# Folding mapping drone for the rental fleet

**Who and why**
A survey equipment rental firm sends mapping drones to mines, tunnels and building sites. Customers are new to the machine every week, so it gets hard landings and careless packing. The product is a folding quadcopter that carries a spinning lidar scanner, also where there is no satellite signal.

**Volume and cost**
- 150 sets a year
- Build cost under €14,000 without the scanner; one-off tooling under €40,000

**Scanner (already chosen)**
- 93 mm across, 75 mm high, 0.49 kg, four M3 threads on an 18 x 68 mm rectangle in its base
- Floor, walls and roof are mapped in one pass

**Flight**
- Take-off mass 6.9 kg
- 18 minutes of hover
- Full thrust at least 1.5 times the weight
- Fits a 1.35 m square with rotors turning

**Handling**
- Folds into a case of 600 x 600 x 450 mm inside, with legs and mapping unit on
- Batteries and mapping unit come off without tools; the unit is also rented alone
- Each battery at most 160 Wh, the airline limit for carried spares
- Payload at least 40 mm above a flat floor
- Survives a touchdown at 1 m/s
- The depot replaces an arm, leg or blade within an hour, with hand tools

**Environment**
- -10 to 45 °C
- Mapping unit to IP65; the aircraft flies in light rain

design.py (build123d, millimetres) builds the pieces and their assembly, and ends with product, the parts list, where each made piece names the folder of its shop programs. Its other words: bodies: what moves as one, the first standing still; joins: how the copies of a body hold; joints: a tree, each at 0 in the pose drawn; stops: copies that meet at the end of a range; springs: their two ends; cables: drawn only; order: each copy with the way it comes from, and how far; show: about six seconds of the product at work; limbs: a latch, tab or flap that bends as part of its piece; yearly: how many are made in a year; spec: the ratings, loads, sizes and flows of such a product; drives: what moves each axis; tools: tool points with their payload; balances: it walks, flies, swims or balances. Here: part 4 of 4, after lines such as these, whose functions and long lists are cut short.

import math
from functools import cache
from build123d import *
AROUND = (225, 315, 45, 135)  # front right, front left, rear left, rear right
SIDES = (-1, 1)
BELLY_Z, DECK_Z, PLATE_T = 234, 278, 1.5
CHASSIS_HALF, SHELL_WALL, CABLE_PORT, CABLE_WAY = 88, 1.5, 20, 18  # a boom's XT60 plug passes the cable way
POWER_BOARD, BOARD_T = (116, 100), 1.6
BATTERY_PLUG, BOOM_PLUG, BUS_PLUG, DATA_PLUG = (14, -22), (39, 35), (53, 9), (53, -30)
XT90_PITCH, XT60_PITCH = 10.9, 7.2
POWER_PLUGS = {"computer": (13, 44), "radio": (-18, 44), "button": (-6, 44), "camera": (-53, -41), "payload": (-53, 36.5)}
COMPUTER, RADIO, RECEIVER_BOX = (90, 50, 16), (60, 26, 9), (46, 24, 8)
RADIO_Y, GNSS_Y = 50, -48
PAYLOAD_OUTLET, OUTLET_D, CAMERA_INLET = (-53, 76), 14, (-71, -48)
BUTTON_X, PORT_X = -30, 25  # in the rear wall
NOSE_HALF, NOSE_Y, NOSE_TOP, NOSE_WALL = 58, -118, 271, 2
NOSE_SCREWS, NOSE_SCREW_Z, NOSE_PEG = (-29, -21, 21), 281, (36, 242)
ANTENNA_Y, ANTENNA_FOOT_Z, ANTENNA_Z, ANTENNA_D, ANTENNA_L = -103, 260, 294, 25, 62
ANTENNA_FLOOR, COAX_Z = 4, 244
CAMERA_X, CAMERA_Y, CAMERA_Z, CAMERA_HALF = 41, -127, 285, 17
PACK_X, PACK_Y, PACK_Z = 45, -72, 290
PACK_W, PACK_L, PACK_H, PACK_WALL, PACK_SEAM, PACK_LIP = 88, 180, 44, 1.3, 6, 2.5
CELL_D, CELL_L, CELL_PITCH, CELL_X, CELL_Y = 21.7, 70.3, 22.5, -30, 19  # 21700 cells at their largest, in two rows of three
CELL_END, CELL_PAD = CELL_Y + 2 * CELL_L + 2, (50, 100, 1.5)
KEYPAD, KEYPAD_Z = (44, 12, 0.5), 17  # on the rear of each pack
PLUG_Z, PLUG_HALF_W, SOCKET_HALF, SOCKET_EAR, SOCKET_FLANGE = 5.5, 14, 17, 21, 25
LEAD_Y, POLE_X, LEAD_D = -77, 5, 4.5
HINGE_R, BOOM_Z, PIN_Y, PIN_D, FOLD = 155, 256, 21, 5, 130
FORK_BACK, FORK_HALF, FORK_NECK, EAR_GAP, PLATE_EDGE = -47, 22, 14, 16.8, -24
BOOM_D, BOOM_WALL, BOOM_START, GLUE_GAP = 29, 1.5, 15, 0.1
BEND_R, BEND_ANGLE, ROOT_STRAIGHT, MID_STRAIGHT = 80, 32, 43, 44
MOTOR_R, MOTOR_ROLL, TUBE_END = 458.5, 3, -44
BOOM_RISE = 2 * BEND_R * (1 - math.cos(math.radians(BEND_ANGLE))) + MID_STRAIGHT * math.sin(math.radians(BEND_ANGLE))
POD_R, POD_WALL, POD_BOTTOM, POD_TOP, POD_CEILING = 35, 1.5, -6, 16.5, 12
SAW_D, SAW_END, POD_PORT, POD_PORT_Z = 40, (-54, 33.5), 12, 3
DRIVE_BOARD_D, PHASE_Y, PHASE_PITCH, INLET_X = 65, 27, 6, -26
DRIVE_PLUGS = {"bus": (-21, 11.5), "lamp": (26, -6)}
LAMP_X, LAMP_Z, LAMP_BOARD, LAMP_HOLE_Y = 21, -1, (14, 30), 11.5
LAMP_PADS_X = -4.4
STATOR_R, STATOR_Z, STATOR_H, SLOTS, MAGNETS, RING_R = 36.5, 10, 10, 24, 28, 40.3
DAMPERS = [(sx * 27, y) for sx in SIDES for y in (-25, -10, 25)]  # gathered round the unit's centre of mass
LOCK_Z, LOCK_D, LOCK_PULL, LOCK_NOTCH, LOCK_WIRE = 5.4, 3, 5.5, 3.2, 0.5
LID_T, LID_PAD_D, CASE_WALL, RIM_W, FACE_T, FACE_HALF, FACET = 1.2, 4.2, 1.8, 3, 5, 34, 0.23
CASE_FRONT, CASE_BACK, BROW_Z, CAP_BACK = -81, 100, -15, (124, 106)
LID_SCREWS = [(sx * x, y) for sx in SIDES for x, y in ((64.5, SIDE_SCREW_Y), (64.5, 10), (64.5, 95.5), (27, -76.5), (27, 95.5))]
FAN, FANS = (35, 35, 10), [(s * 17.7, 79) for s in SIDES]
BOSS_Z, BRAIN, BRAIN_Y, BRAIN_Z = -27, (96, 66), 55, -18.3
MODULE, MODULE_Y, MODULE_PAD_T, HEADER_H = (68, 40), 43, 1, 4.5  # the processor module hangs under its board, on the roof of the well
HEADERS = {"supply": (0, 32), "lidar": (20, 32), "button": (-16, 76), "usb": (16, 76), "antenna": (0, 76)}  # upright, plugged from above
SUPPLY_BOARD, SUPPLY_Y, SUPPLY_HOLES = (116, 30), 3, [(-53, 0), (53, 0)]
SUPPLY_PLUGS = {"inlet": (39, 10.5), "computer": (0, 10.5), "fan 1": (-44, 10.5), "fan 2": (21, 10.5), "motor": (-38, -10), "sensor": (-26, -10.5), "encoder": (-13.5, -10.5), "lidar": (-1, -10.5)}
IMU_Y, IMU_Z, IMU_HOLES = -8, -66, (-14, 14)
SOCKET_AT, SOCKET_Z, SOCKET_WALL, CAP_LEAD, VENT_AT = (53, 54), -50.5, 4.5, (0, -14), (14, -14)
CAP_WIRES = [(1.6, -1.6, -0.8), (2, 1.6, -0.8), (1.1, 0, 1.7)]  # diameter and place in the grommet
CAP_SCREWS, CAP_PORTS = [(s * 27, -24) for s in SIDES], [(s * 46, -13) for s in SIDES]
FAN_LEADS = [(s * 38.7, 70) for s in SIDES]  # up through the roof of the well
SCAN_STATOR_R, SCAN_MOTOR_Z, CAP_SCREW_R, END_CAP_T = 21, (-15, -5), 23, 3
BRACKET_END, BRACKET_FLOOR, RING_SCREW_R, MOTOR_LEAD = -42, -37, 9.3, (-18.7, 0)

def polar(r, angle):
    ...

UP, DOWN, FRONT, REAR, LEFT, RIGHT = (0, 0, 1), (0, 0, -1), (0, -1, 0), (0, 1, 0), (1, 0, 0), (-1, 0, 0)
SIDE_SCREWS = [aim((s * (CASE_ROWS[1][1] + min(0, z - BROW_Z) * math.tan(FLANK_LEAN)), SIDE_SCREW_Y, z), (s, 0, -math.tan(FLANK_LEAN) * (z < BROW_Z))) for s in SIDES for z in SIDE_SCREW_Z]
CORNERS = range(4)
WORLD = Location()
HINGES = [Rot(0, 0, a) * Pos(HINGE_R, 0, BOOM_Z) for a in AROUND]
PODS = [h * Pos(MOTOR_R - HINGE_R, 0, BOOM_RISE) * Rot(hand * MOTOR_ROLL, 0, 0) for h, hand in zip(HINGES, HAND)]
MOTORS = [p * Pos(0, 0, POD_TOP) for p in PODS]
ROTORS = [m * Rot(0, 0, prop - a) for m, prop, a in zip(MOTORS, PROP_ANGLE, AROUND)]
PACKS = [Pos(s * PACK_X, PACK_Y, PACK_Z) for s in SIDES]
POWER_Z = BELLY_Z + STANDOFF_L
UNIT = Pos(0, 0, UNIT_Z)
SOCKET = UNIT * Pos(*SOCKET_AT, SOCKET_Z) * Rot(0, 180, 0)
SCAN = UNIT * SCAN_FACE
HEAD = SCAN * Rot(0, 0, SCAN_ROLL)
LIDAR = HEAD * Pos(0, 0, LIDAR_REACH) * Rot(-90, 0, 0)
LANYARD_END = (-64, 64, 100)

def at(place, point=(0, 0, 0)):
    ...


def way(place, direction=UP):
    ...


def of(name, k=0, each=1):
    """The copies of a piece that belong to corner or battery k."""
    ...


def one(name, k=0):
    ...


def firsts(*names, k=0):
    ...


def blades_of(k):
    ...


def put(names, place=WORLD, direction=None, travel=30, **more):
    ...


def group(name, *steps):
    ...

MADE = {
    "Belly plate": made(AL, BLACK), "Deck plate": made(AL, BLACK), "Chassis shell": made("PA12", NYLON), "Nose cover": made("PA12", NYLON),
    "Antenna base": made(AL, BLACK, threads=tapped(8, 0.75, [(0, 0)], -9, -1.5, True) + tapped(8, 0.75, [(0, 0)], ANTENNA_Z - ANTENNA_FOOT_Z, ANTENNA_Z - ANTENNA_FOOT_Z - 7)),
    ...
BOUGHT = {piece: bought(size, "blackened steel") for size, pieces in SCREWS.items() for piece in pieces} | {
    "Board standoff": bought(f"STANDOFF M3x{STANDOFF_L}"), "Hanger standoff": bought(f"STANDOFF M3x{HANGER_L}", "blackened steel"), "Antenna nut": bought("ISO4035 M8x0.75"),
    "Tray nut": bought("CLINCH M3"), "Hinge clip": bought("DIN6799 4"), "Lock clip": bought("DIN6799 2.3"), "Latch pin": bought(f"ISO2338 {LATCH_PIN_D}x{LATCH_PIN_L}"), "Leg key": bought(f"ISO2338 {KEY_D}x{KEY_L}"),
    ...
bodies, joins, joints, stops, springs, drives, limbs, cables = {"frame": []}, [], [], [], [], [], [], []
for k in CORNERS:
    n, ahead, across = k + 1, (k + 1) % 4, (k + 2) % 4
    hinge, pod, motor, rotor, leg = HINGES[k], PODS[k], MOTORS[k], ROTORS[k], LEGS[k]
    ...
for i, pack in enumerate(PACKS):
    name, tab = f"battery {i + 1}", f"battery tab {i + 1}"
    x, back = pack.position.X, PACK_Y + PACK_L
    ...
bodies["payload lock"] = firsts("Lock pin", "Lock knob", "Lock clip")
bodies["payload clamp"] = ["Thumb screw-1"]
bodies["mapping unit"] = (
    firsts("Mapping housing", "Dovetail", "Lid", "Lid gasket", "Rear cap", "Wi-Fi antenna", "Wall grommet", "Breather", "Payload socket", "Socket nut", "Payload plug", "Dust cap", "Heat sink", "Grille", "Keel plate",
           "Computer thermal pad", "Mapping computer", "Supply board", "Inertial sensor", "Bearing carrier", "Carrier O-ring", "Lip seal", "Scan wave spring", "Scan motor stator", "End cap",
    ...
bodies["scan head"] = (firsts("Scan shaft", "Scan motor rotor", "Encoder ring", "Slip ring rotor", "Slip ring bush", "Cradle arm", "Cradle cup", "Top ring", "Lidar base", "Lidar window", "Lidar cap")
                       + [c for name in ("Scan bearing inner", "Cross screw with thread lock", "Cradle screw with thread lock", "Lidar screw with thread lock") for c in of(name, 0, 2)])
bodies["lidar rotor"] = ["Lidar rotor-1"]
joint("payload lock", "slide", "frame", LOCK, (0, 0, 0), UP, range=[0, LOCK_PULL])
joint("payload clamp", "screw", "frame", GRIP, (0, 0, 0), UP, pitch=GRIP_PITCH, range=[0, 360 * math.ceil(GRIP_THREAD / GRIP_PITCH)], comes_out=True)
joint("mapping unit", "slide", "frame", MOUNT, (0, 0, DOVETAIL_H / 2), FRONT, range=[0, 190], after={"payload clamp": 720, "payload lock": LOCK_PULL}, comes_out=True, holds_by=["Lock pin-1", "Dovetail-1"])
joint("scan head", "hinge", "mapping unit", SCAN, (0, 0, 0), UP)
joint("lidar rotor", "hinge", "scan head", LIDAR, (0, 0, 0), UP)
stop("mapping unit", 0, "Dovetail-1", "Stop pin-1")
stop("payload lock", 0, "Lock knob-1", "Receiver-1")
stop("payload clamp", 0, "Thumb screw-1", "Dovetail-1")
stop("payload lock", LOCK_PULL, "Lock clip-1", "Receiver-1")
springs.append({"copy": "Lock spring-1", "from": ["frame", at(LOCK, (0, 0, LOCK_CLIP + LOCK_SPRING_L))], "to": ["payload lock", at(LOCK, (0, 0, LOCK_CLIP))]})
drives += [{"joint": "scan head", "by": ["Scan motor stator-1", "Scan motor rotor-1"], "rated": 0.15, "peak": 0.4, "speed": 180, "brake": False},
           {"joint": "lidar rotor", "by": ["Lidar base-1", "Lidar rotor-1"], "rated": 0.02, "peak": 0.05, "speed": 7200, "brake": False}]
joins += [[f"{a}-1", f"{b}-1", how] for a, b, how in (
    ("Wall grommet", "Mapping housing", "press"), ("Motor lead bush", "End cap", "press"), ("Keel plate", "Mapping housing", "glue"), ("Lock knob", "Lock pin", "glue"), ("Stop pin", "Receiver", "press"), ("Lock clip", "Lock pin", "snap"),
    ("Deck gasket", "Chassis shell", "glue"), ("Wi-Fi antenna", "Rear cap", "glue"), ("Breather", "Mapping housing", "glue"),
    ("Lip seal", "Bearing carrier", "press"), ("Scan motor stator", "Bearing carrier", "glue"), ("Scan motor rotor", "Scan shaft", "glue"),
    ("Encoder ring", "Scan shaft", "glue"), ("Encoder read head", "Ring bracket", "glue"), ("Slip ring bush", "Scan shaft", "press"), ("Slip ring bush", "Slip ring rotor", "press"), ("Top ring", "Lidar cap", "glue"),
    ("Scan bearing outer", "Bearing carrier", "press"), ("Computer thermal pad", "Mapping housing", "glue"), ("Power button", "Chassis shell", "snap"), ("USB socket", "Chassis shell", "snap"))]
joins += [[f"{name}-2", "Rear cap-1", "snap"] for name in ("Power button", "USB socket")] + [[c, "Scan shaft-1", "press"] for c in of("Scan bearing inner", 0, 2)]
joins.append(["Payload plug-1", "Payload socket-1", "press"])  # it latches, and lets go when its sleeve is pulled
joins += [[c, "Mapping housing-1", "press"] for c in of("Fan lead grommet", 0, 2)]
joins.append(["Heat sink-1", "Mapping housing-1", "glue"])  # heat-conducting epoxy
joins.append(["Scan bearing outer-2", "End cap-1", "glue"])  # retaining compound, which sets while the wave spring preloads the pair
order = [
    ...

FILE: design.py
    group("nose", put("Nose cover-1"), put("@camera", WORLD, FRONT, 25), put(of("Camera housing screw", 0, 2), WORLD, REAR, 35), put("Antenna base-1", WORLD, UP, 35),
          put("Antenna nut-1", WORLD, DOWN, 28), put("Satellite antenna-1", WORLD, UP, 10)),
    put("@nose", WORLD, FRONT, 10), put(of("Nose screw", 0, len(NOSE_SCREWS)), WORLD, FRONT, 12),
    group("mount", put("Receiver-1"), put("Stop pin-1", WORLD, UP, 12), put("Lock spring-1", WORLD, UP, 12), put("Lock pin-1", WORLD, RIGHT, 55), put("Lock clip-1", WORLD, UP, 12),
          put("Lock knob-1", WORLD, RIGHT, 10), put(of("Damper", 0, len(DAMPERS)), WORLD, UP, 10),
          put("Isolator plate-1", WORLD, UP, 10), put(of("Damper screw with thread lock", 0, len(DAMPERS)), WORLD, UP, 10), put(of("Safety post", 0, 4), WORLD, DOWN, 28)),
    put("@mount", WORLD, DOWN, 10), put(of("Hanger screw with thread lock", 0, 4), WORLD, DOWN, 35),
    group("scan rotor", put("Scan shaft-1"), put("Scan motor rotor-1", SCAN, DOWN, 35), put(["Scan bearing outer-2", "Scan bearing inner-2"], SCAN, DOWN, 20), put("Scan wave spring-1", SCAN, DOWN, 12)),
    group("slip ring", put("Ring bracket-1"), put("Encoder read head-1", SCAN, UP, 15), put(["Slip ring case-1", "Slip ring rotor-1"], SCAN, DOWN), put(of("Slip ring screw", 0, 3), SCAN, DOWN, 8),
          put("Slip ring bush-1", SCAN, UP, 8)),
    group("scan drive", put("Bearing carrier-1"), put(["Scan bearing outer-1", "Scan bearing inner-1"], SCAN, DOWN, 35), put("Scan motor stator-1", SCAN, DOWN, 25), put("@scan rotor", SCAN, DOWN, 50),
          put("Lip seal-1", SCAN, UP, 15), put("End cap-1", SCAN, DOWN, 20), put("Motor lead bush-1", SCAN, DOWN, 18), put("Encoder ring-1", SCAN, DOWN, 8), put("@slip ring", SCAN, DOWN, 22), put(of("End cap screw", 0, 4), SCAN, DOWN, 25),
          put("Carrier O-ring-1", SCAN, DOWN, 45)),
    group("grille", put("Grille-1"), put(of("Fan", 0, 2), WORLD, UP, 10), put(of("Fan screw", 0, 4), WORLD, DOWN, 10)),
    group("rear cap", put("Rear cap-1"), put(["Power button-2", "USB socket-2"], WORLD, REAR, 22), put("Wi-Fi antenna-1", WORLD, FRONT, 22)),
    group("lid", put("Lid-1"), put("Dovetail-1", WORLD, UP, 10), put(of("Seal washer", 0, 4), WORLD, DOWN, 5), put(of("Dovetail screw with thread lock", 0, 4), WORLD, DOWN, 12)),
    group("lidar", put(firsts("Lidar base", "Lidar window", "Lidar cap", "Lidar rotor")), put("Top ring-1", LIDAR, UP, 15), put("Cradle cup-1", LIDAR, DOWN, 22), put(of("Lidar screw with thread lock", 0, 2), LIDAR, DOWN, 15),
          put("Cradle arm-1", LIDAR, REAR, 35), put(of("Cradle screw with thread lock", 0, 2), LIDAR, DOWN, 15)),
    group("mapping unit", put("Mapping housing-1"), put("Keel plate-1", WORLD, DOWN, 5), *[put(one("Accessory screw", i), place, UP, 6) for i, place in enumerate(SIDE_SCREWS)],
          put(of("Fan lead grommet", 0, 2), WORLD, UP, 32), put("Heat sink-1", WORLD, DOWN), put("@grille", WORLD, DOWN, 25), put(of("Grille screw", 0, 4), WORLD, DOWN, 15),
          put("Payload socket-1", WORLD, DOWN, 16), put("Socket nut-1", WORLD, UP, 50), put("Wall grommet-1", WORLD, FRONT, 8), put("Breather-1", WORLD, REAR, 8),
          put("Inertial sensor-1", WORLD, UP, 70), put(of("Sensor screw", 0, 2), WORLD, UP, 70),
          put("@scan drive", SCAN, UP, 50), put(of("Carrier screw with thread sealant", 0, 4), SCAN, UP, 12), put("Computer thermal pad-1", WORLD, UP), put(["Mapping computer-1", "Supply board-1"], WORLD, UP),
          put(of("Unit board screw", 0, 6), WORLD, UP, 32), put("Lid gasket-1", WORLD, UP, 5), put("@lid", WORLD, UP, 10), put(of("Lid screw", 0, len(LID_SCREWS)), WORLD, UP, 10),
          put("@rear cap", WORLD, REAR, 10), put(of("Rear cap screw with thread sealant", 0, 2), WORLD, REAR, 25), put("@lidar", SCAN, UP, 12), put("Cross screw with thread lock-1", HEAD, RIGHT, 10), put("Cross screw with thread lock-2", HEAD, LEFT, 10)),
    put("@mapping unit", WORLD, FRONT, 190, aside={c: [-LOCK_PULL, 0, 0] for c in bodies["payload lock"]}), put("Thumb screw-1", WORLD, LEFT, 45), put("Payload plug-1", WORLD, DOWN, 12), put("Dust cap-1", WORLD, DOWN, 10),
    put("@battery 1", WORLD, REAR, PACK_L + 20), put("@battery 2", WORLD, REAR, PACK_L + 20),
    *[step for k, r in enumerate(ROTORS) for step in (
        group(f"propeller {k + 1}", put(one("Hub plate", k)), put(of("Hub screw with thread lock", k, 4), r, UP, 12), put(of("Blade sleeve", k, 2), r, UP, 10), put(of("Blade wave washer", k, 2), r, UP, 10),
              put(of("Blade washer", k, 4)[::2], r, UP, 10), put(blades_of(k), r, UP, 25), put(of("Blade washer", k, 4)[1::2], r, UP, 10), put(one("Hub strap", k), r, UP, 10), put(of("Blade bolt", k, 2), r, UP, 20), put(of("Blade nut", k, 2), r, DOWN, 10)),
        put(f"@propeller {k + 1}", r, UP, 15))]]


def lead(d, finish, *corners):
    """A cable along straight runs between corners (body, point, radius if not the least), with a bend at each."""
    points = [Vector(c[1]) for c in corners]
    runs = [(b - a).normalized() for a, b in zip(points, points[1:])]
    through = [(corners[0][0], points[0], runs[0])]
    for (body, _, *wide), point, before, after in zip(corners[1:], points[1:], runs, runs[1:]):
        radius, half = wide[0] if wide else 3.15 * d, math.radians(before.get_angle(after)) / 2
        middle = point + (after - before).normalized() * radius * (1 / math.cos(half) - 1)
        through += [(body, point - before * radius * math.tan(half), before), *[(body, middle, (before + after).normalized())] * (half > 0.4), (body, point + after * radius * math.tan(half), after)]
    through.append((corners[-1][0], points[-1], runs[-1]))
    cables.append({"d": d, "finish": finish, "through": [[body, [round(v, 2) for v in p], [round(v, 3) for v in t]] for body, p, t in through]})


def via(body, place, *points):
    return [(body, at(place, p[:3]), *p[3:]) for p in points]


def fixed(*points):
    return via("frame", WORLD, *points)


def in_unit(*points, place=UNIT):
    return via("mapping unit", place, *points)


def down_the_boom(k, y, z):
    """From the chassis through fork, hinge and tube, at y, z from their middle."""
    bend, shift = BOOM_START + ROOT_STRAIGHT + BEND_R * math.tan(math.radians(BEND_ANGLE / 2)), z * math.tan(math.radians(BEND_ANGLE / 2))
    top = bend + BOOM_RISE / math.tan(math.radians(BEND_ANGLE))
    return via("frame", HINGES[k], (FORK_BACK - 9, y, z)) + via(f"boom {k + 1}", HINGES[k], (bend - shift, y, z, BEND_R), (top - shift, y, BOOM_RISE + z, BEND_R))


def plug_drop(plug, z, over, y=0):
    """The last two corners of a lead that comes down into an upright plug."""
    return (plug[0], plug[1] + y, over), (plug[0], plug[1] + y, z)


# Rails:  each pack, 21.6 V (25.2 full), over 12 AWG leads and an XT90 plug to its own ideal diode and soft-start switch on the power board
#         bus behind them: 44 A in hover, 90 A at full thrust, which one pack can give alone; dead while the power button is out
#         5 V 3 A on the power board: flight computer, and from it the satellite receiver, the compasses and the USB socket
#         12 V 1 A on the power board: radio and pilot camera; both rails behind a 3 A fuse
#         payload outlet: bus voltage behind a 5 A fuse, with serial link and satellite pulse, over the payload cable to the supply board
#         12 V 5 A on the supply board: mapping computer, lidar, fans; 5 V 0.1 A: encoder, inertial sensor
# Lift motors 1 to 4, sensorless and without brake: 26 A in the phases at full thrust, 38 A while they speed up.
#         Each has three phase leads from the drive board in its pod. That board has two 16 AWG leads from an XT60 plug behind a 40 A fuse
#         and a CAN and run lead through the boom; each has a loop in the chassis, from which the folding boom draws 30 mm.
#         The leads of a boom share a braided sleeve through its hinge
# Lamps: 12 V from their drive board. Stop: the latching button closes to run. Let out or unplugged, it opens both pack switches
#         and drops each drive's own run line, which shuts off its gate supply.
# Scan motor, 0.9 A and 2.4 A at peak from the bus voltage, encoder, inertial sensor and fans: one lead each to the supply board.
# Lidar: 12 V and timing from the supply board, Ethernet to the mapping computer, through the slip ring.
RED_WIRE, BLACK_WIRE, GREY_WIRE = "red rubber", "black rubber", "#55565a rubber"
BOARD_TOP, PLUG_IN = POWER_Z + BOARD_T, POWER_Z + BOARD_T + 3
LANE, CAN_LANE, COAX_LANE = 3.8, -3.2, -5.6  # heights in the boom, clear of its stud
for k in CORNERS:
    boom, pod = f"boom {k + 1}", PODS[k]
    sx, sy = (math.copysign(1, v) for v in polar(1, AROUND[k]))
    for s, finish in ((-1, RED_WIRE), (1, BLACK_WIRE)):
        x = sx * BOOM_PLUG[0] + s * sy * XT60_PITCH / 2
        inward = sx * x < BOOM_PLUG[0]
        loop = ((x, sy * (BOOM_PLUG[1] + 8), PLUG_IN + 1), (x, sy * 68, PLUG_IN + 1), (x, sy * 68, 269 if inward else 266),
                (sx * (43 if inward else 47), sy * (42 if inward else 47), 268 if inward else 262), (sx * (60 if inward else 59), sy * (50 if inward else 56), 262 if inward else 259))
        lead(2.4, finish, *fixed(*loop), *down_the_boom(k, 1.5 * s, LANE),
             *via(boom, pod, (TUBE_END - 12, s * PHASE_PITCH / 2, POD_PORT_Z), (INLET_X, s * PHASE_PITCH / 2, 3), (INLET_X, s * PHASE_PITCH / 2, POD_CEILING - 1)))
    x, y = DRIVE_PLUGS["bus"]
    lead(1.6, GREY_WIRE, *fixed(*plug_drop((sx * BUS_PLUG[0], sy * BUS_PLUG[1]), PLUG_IN, 255)[::-1], (sx * 77, sy * 5, 255), (sx * 77, sy * 22, 266), (sx * 64, sy * 26, 268), (sx * 76, sy * 52, 255)),
         *down_the_boom(k, -1.5, CAN_LANE),
         *via(boom, pod, (TUBE_END - 25, -1.5, CAN_LANE), (TUBE_END - 5, -1.5, -0.5), (-30, -1.5, -0.5), *plug_drop((x, -y), 7.5, -0.5)))
    # A rear boom carries the radio's coaxial lead, a front one the lead of its compass.
    start = (((sx * 24, RADIO_Y + RADIO[1] / 2, 271), (sx * 24, 69, 271), (sx * 6, 69, 271), (sx * 6, 77, 272), (sx * 40, 77, 272), (sx * 48, 66, 250)) if sy > 0 else
             ((sx * 30, -COMPUTER[1] / 2, 272), (sx * 30, -64, 273), (sx * 16, -64, 273), (sx * 16, -72, 273), (sx * 32, -72, 273.5), (sx * 52, -64, 273), (sx * 52, -63, 250)))
    end = (-12.3, 0, -18) if sy > 0 else (-11, 0, -54)
    lead(1.2, BLACK_WIRE, *fixed(*start), *down_the_boom(k, 1.5, COAX_LANE),
         *via(boom, pod, (TUBE_END - 25, 1.5, COAX_LANE), (TUBE_END - 5, 1.5, -0.5), (-10, 0, -0.5), (-10, 0, -10), end))
    for x in (-PHASE_PITCH, 0, PHASE_PITCH):
        lead(3.4, BLACK_WIRE, *via(boom, pod, (x, PHASE_Y, POD_CEILING - 1), (x, PHASE_Y, POD_TOP + STATOR_Z - 2)))
    x, y = DRIVE_PLUGS["lamp"]
    for pin, finish in zip((-1, 0, 1), (GREY_WIRE, RED_WIRE, BLACK_WIRE)):  # long enough to be plugged with the pod's floor 50 mm down
        side = 1.25 * pin
        lead(0.8, finish, *via(boom, pod, (x + side, -y - 1, 8.2), (x + side, -1, 8.2), (x + side, -7 - side, 5), (-3 - side, -7 - side, 4), (-3 - side, 3.6 * pin + 4, 4), (8, 3.6 * pin + 1, 4),
                               *plug_drop((LAMP_X + LAMP_PADS_X, 3.6 * pin), LAMP_Z + 0.5, 4)))
for s in SIDES:
    pack = f"battery {(s > 0) + 1}", PACKS[s > 0]
    for pole, finish in ((-1, RED_WIRE), (1, BLACK_WIRE)):
        x, plug, outer = s * PACK_X - pole * POLE_X, s * BATTERY_PLUG[0] + pole * XT90_PITCH / 2, pole * s < 0
        lead(LEAD_D, finish, *fixed((x, LEAD_Y, PACK_Z + 1.5), (x, LEAD_Y, 253 if outer else 268), (plug, -77 if outer else -69, BOARD_TOP + 5), (plug, BATTERY_PLUG[1] - 22, BOARD_TOP + 5)))
        lead(LEAD_D, finish, *via(*pack, (-pole * POLE_X, 5, PLUG_Z), (-pole * POLE_X, CELL_Y - 6, PLUG_Z)))
    lead(1.6, GREY_WIRE, *fixed((s * PACK_X, LEAD_Y, PACK_Z + 1.5), (s * PACK_X, LEAD_Y, 270), (s * 47, -66, 270.5), (s * 54, -45, 272), *plug_drop((s * DATA_PLUG[0], DATA_PLUG[1]), PLUG_IN, 272)))
    lead(1.6, GREY_WIRE, *via(*pack, (0, 5, PLUG_Z), (0, CELL_Y - 6, PLUG_Z)))
    lead(1.2, GREY_WIRE, *via(*pack, (0, PACK_L, KEYPAD_Z), (0, CELL_END + 1, KEYPAD_Z)))

MODULE_Z = DECK_Z - PLATE_T - 4.5
lead(1, GREY_WIRE, *fixed(*plug_drop(POWER_PLUGS["computer"], PLUG_IN, 256)[::-1], (13, 74, 256), (3, 74, 261), (3, 34, 264), (3, COMPUTER[1] / 2, 264)))
lead(1.6, RED_WIRE, *fixed(*plug_drop(POWER_PLUGS["radio"], PLUG_IN, 256)[::-1], (-18, 8, 256), (-29, 8, 256), *plug_drop((-27, RADIO_Y), DECK_Z - PLATE_T - RADIO[2], 257)))
lead(2, GREY_WIRE, *fixed((10, RADIO_Y - RADIO[1] / 2, MODULE_Z), (10, COMPUTER[1] / 2, MODULE_Z)))
lead(2, GREY_WIRE, *fixed((0, GNSS_Y + RECEIVER_BOX[1] / 2, MODULE_Z), (0, -COMPUTER[1] / 2, MODULE_Z)))
lead(1.2, BLACK_WIRE, *fixed((0, ANTENNA_Y, ANTENNA_Z - 6), (0, ANTENNA_Y, COAX_Z), (0, -70, COAX_Z), (0, -40, 258), (0, -40, 266), (0, -78, 262), (0, -78, MODULE_Z), (0, GNSS_Y - RECEIVER_BOX[1] / 2, MODULE_Z)))
lead(1.6, GREY_WIRE, *fixed((BUTTON_X, CHASSIS_HALF - 10, BOOM_Z), (BUTTON_X, 68, BOOM_Z), *plug_drop(POWER_PLUGS["button"], PLUG_IN, BOOM_Z + 4)))
lead(2.5, BLACK_WIRE, *fixed((PORT_X, CHASSIS_HALF - 10, BOOM_Z), (PORT_X, 60, BOOM_Z), (27, 20, 258), (27, -48, 259), (9, -48, 264), (9, -COMPUTER[1] / 2, 264)))
lead(3, GREY_WIRE, *fixed((CAMERA_X - 9.5, NOSE_Y - 1.7, CAMERA_Z - 9), (CAMERA_X - 9.5, NOSE_Y - 1.7, 239), (-22, NOSE_Y - 1.7, 239, 30), (-40, NOSE_Y - 1, 230, 15), (-68, -72, 221, 15),
                          (*CAMERA_INLET, 221), (*CAMERA_INLET, 258), *plug_drop(POWER_PLUGS["camera"], PLUG_IN, 258)))
PLUG_EXIT = at(SOCKET, (16, 0, 13.5))
lead(4, GREY_WIRE, *fixed(*plug_drop(POWER_PLUGS["payload"], PLUG_IN + 2, 273)[::-1], (*PAYLOAD_OUTLET, 273), (*PAYLOAD_OUTLET, 225)),
     *in_unit((-88, 88, 206, 40), (-112, 84, 166, 48), (-90, 76, 127, 48), (-42, 64, 108, 55), (12, PLUG_EXIT[1], PLUG_EXIT[2], 25), PLUG_EXIT, place=WORLD))
lead(1, BLACK_WIRE, *in_unit((LANYARD_END[0] - 5, *LANYARD_END[1:]), (-56, 64, 100, 30), (-36, 62, 104, 40), (-14, 59, 122), place=WORLD))

UNIT_PLUG_Z, UNIT_OVER, HEADER_Z, HEADER_OVER = BOSS_Z + BOARD_T + 3, -9, BRAIN_Z + BOARD_T + HEADER_H, -4

def to_supply(name, over=UNIT_OVER):
    return in_unit(*plug_drop(SUPPLY_PLUGS[name], UNIT_PLUG_Z, over, SUPPLY_Y))


def to_header(name):
    return in_unit(*plug_drop(HEADERS[name], HEADER_Z, HEADER_OVER))


lead(2.5, BLACK_WIRE, *in_unit((*SOCKET_AT, SOCKET_Z + 12), (*SOCKET_AT, UNIT_OVER)), *to_supply("inlet"))
lead(2.5, RED_WIRE, *to_header("supply")[::-1], *to_supply("computer", HEADER_OVER))
for n, (s, (x, y)) in enumerate(zip(SIDES, FAN_LEADS), 1):
    lead(1.4, RED_WIRE, *in_unit((FANS[n - 1][0] + s * FAN[0] / 2, y + 9, -38), (x, y + 4, -38), (x, y, -35), (x, y, -20.3), (s * 58, y, -20.3), (s * 58, 30, -18), (s * 50, 21, -16)), *to_supply(f"fan {n}", -16))
lead(1.6, BLACK_WIRE, *in_unit((*MOTOR_LEAD, SCAN_MOTOR_Z[0] - 2.4), (*MOTOR_LEAD, BRACKET_END - 4), place=SCAN), *in_unit((-38, -24, UNIT_OVER)), *to_supply("motor"))
lead(1.2, GREY_WIRE, *in_unit((-15, 2.5, BRACKET_FLOOR), (-15, 2.5, BRACKET_END - 7), place=SCAN), *to_supply("encoder", -14))
lead(1.2, GREY_WIRE, *in_unit((-10.5, IMU_Y, IMU_Z + 6), (-27, IMU_Y, IMU_Z + 6), (-27, -17, -50), (-27, -17, -15)), *to_supply("sensor", -15))
lead(1.6, RED_WIRE, *in_unit((-1, -2, BRACKET_END - 1), (-1, -2, BRACKET_END - 8), place=SCAN), *to_supply("lidar", -14))
lead(1.6, GREY_WIRE, *in_unit((3, 2, BRACKET_END - 1), (3, 2, BRACKET_END - 10), place=SCAN), *in_unit((20, 0, HEADER_OVER)), *to_header("lidar"))
lead(1, BLACK_WIRE, *via("scan head", HEAD, (0, 0, -18)), *via("scan head", LIDAR, (0, 49, 0), (0, 49, -7)))
CAP_ENDS = [(x - s * 6, CASE_BACK + 8, z) for (x, z), s in zip(CAP_PORTS, SIDES)] + [(0, CASE_BACK + 11, -CASE_WALL - 0.6)]
for (d, x, z), end, name in zip(CAP_WIRES, CAP_ENDS, ("button", "usb", "antenna")):
    lead(d, BLACK_WIRE, *to_header(name)[::-1], *in_unit(((x + HEADERS[name][0]) / 2, CASE_BACK - 17, HEADER_OVER), (x, CASE_BACK - 10, CAP_LEAD[1] + z), (x, end[1], CAP_LEAD[1] + z), end))

product = {
    "name": "Folding quadcopter drone with lidar mapping scanner",
    "yearly": 150,
    "pieces": {name: {"folder": name.lower().replace(" ", "_"), **words} for name, words in MADE.items()} | BOUGHT,
    "bodies": bodies, "joins": joins, "joints": joints, "stops": stops, "springs": springs, "limbs": limbs, "drives": drives, "cables": cables, "order": order,
    "tools": [{"on": "Lidar base-1", "at": at(LIDAR), "payload_kg": 0}],  # the lidar carries nothing: the whole 1.6 kg unit is the aircraft's payload
    "balances": True,
    "show": [{"move": {"scan head": 90, "lidar rotor": 720}, "seconds": 1, "steady": True},
             {"move": {f"rotor {k + 1}": 2880 for k in CORNERS} | {"scan head": 720, "lidar rotor": 5760}, "seconds": 5, "steady": True}],
    "spec": {"grams": 6900,
             "volts": 21.6, "watts": 1000, "run_hours": 0.3, "use": "aircraft, outdoor", "celsius": [-10, 45], "rpm": 3500,
             "loads": [{"on": "Motor base-1", "newtons": 33, "way": way(MOTORS[0]), "at": at(MOTORS[0])}]},  # one rotor's full thrust
}
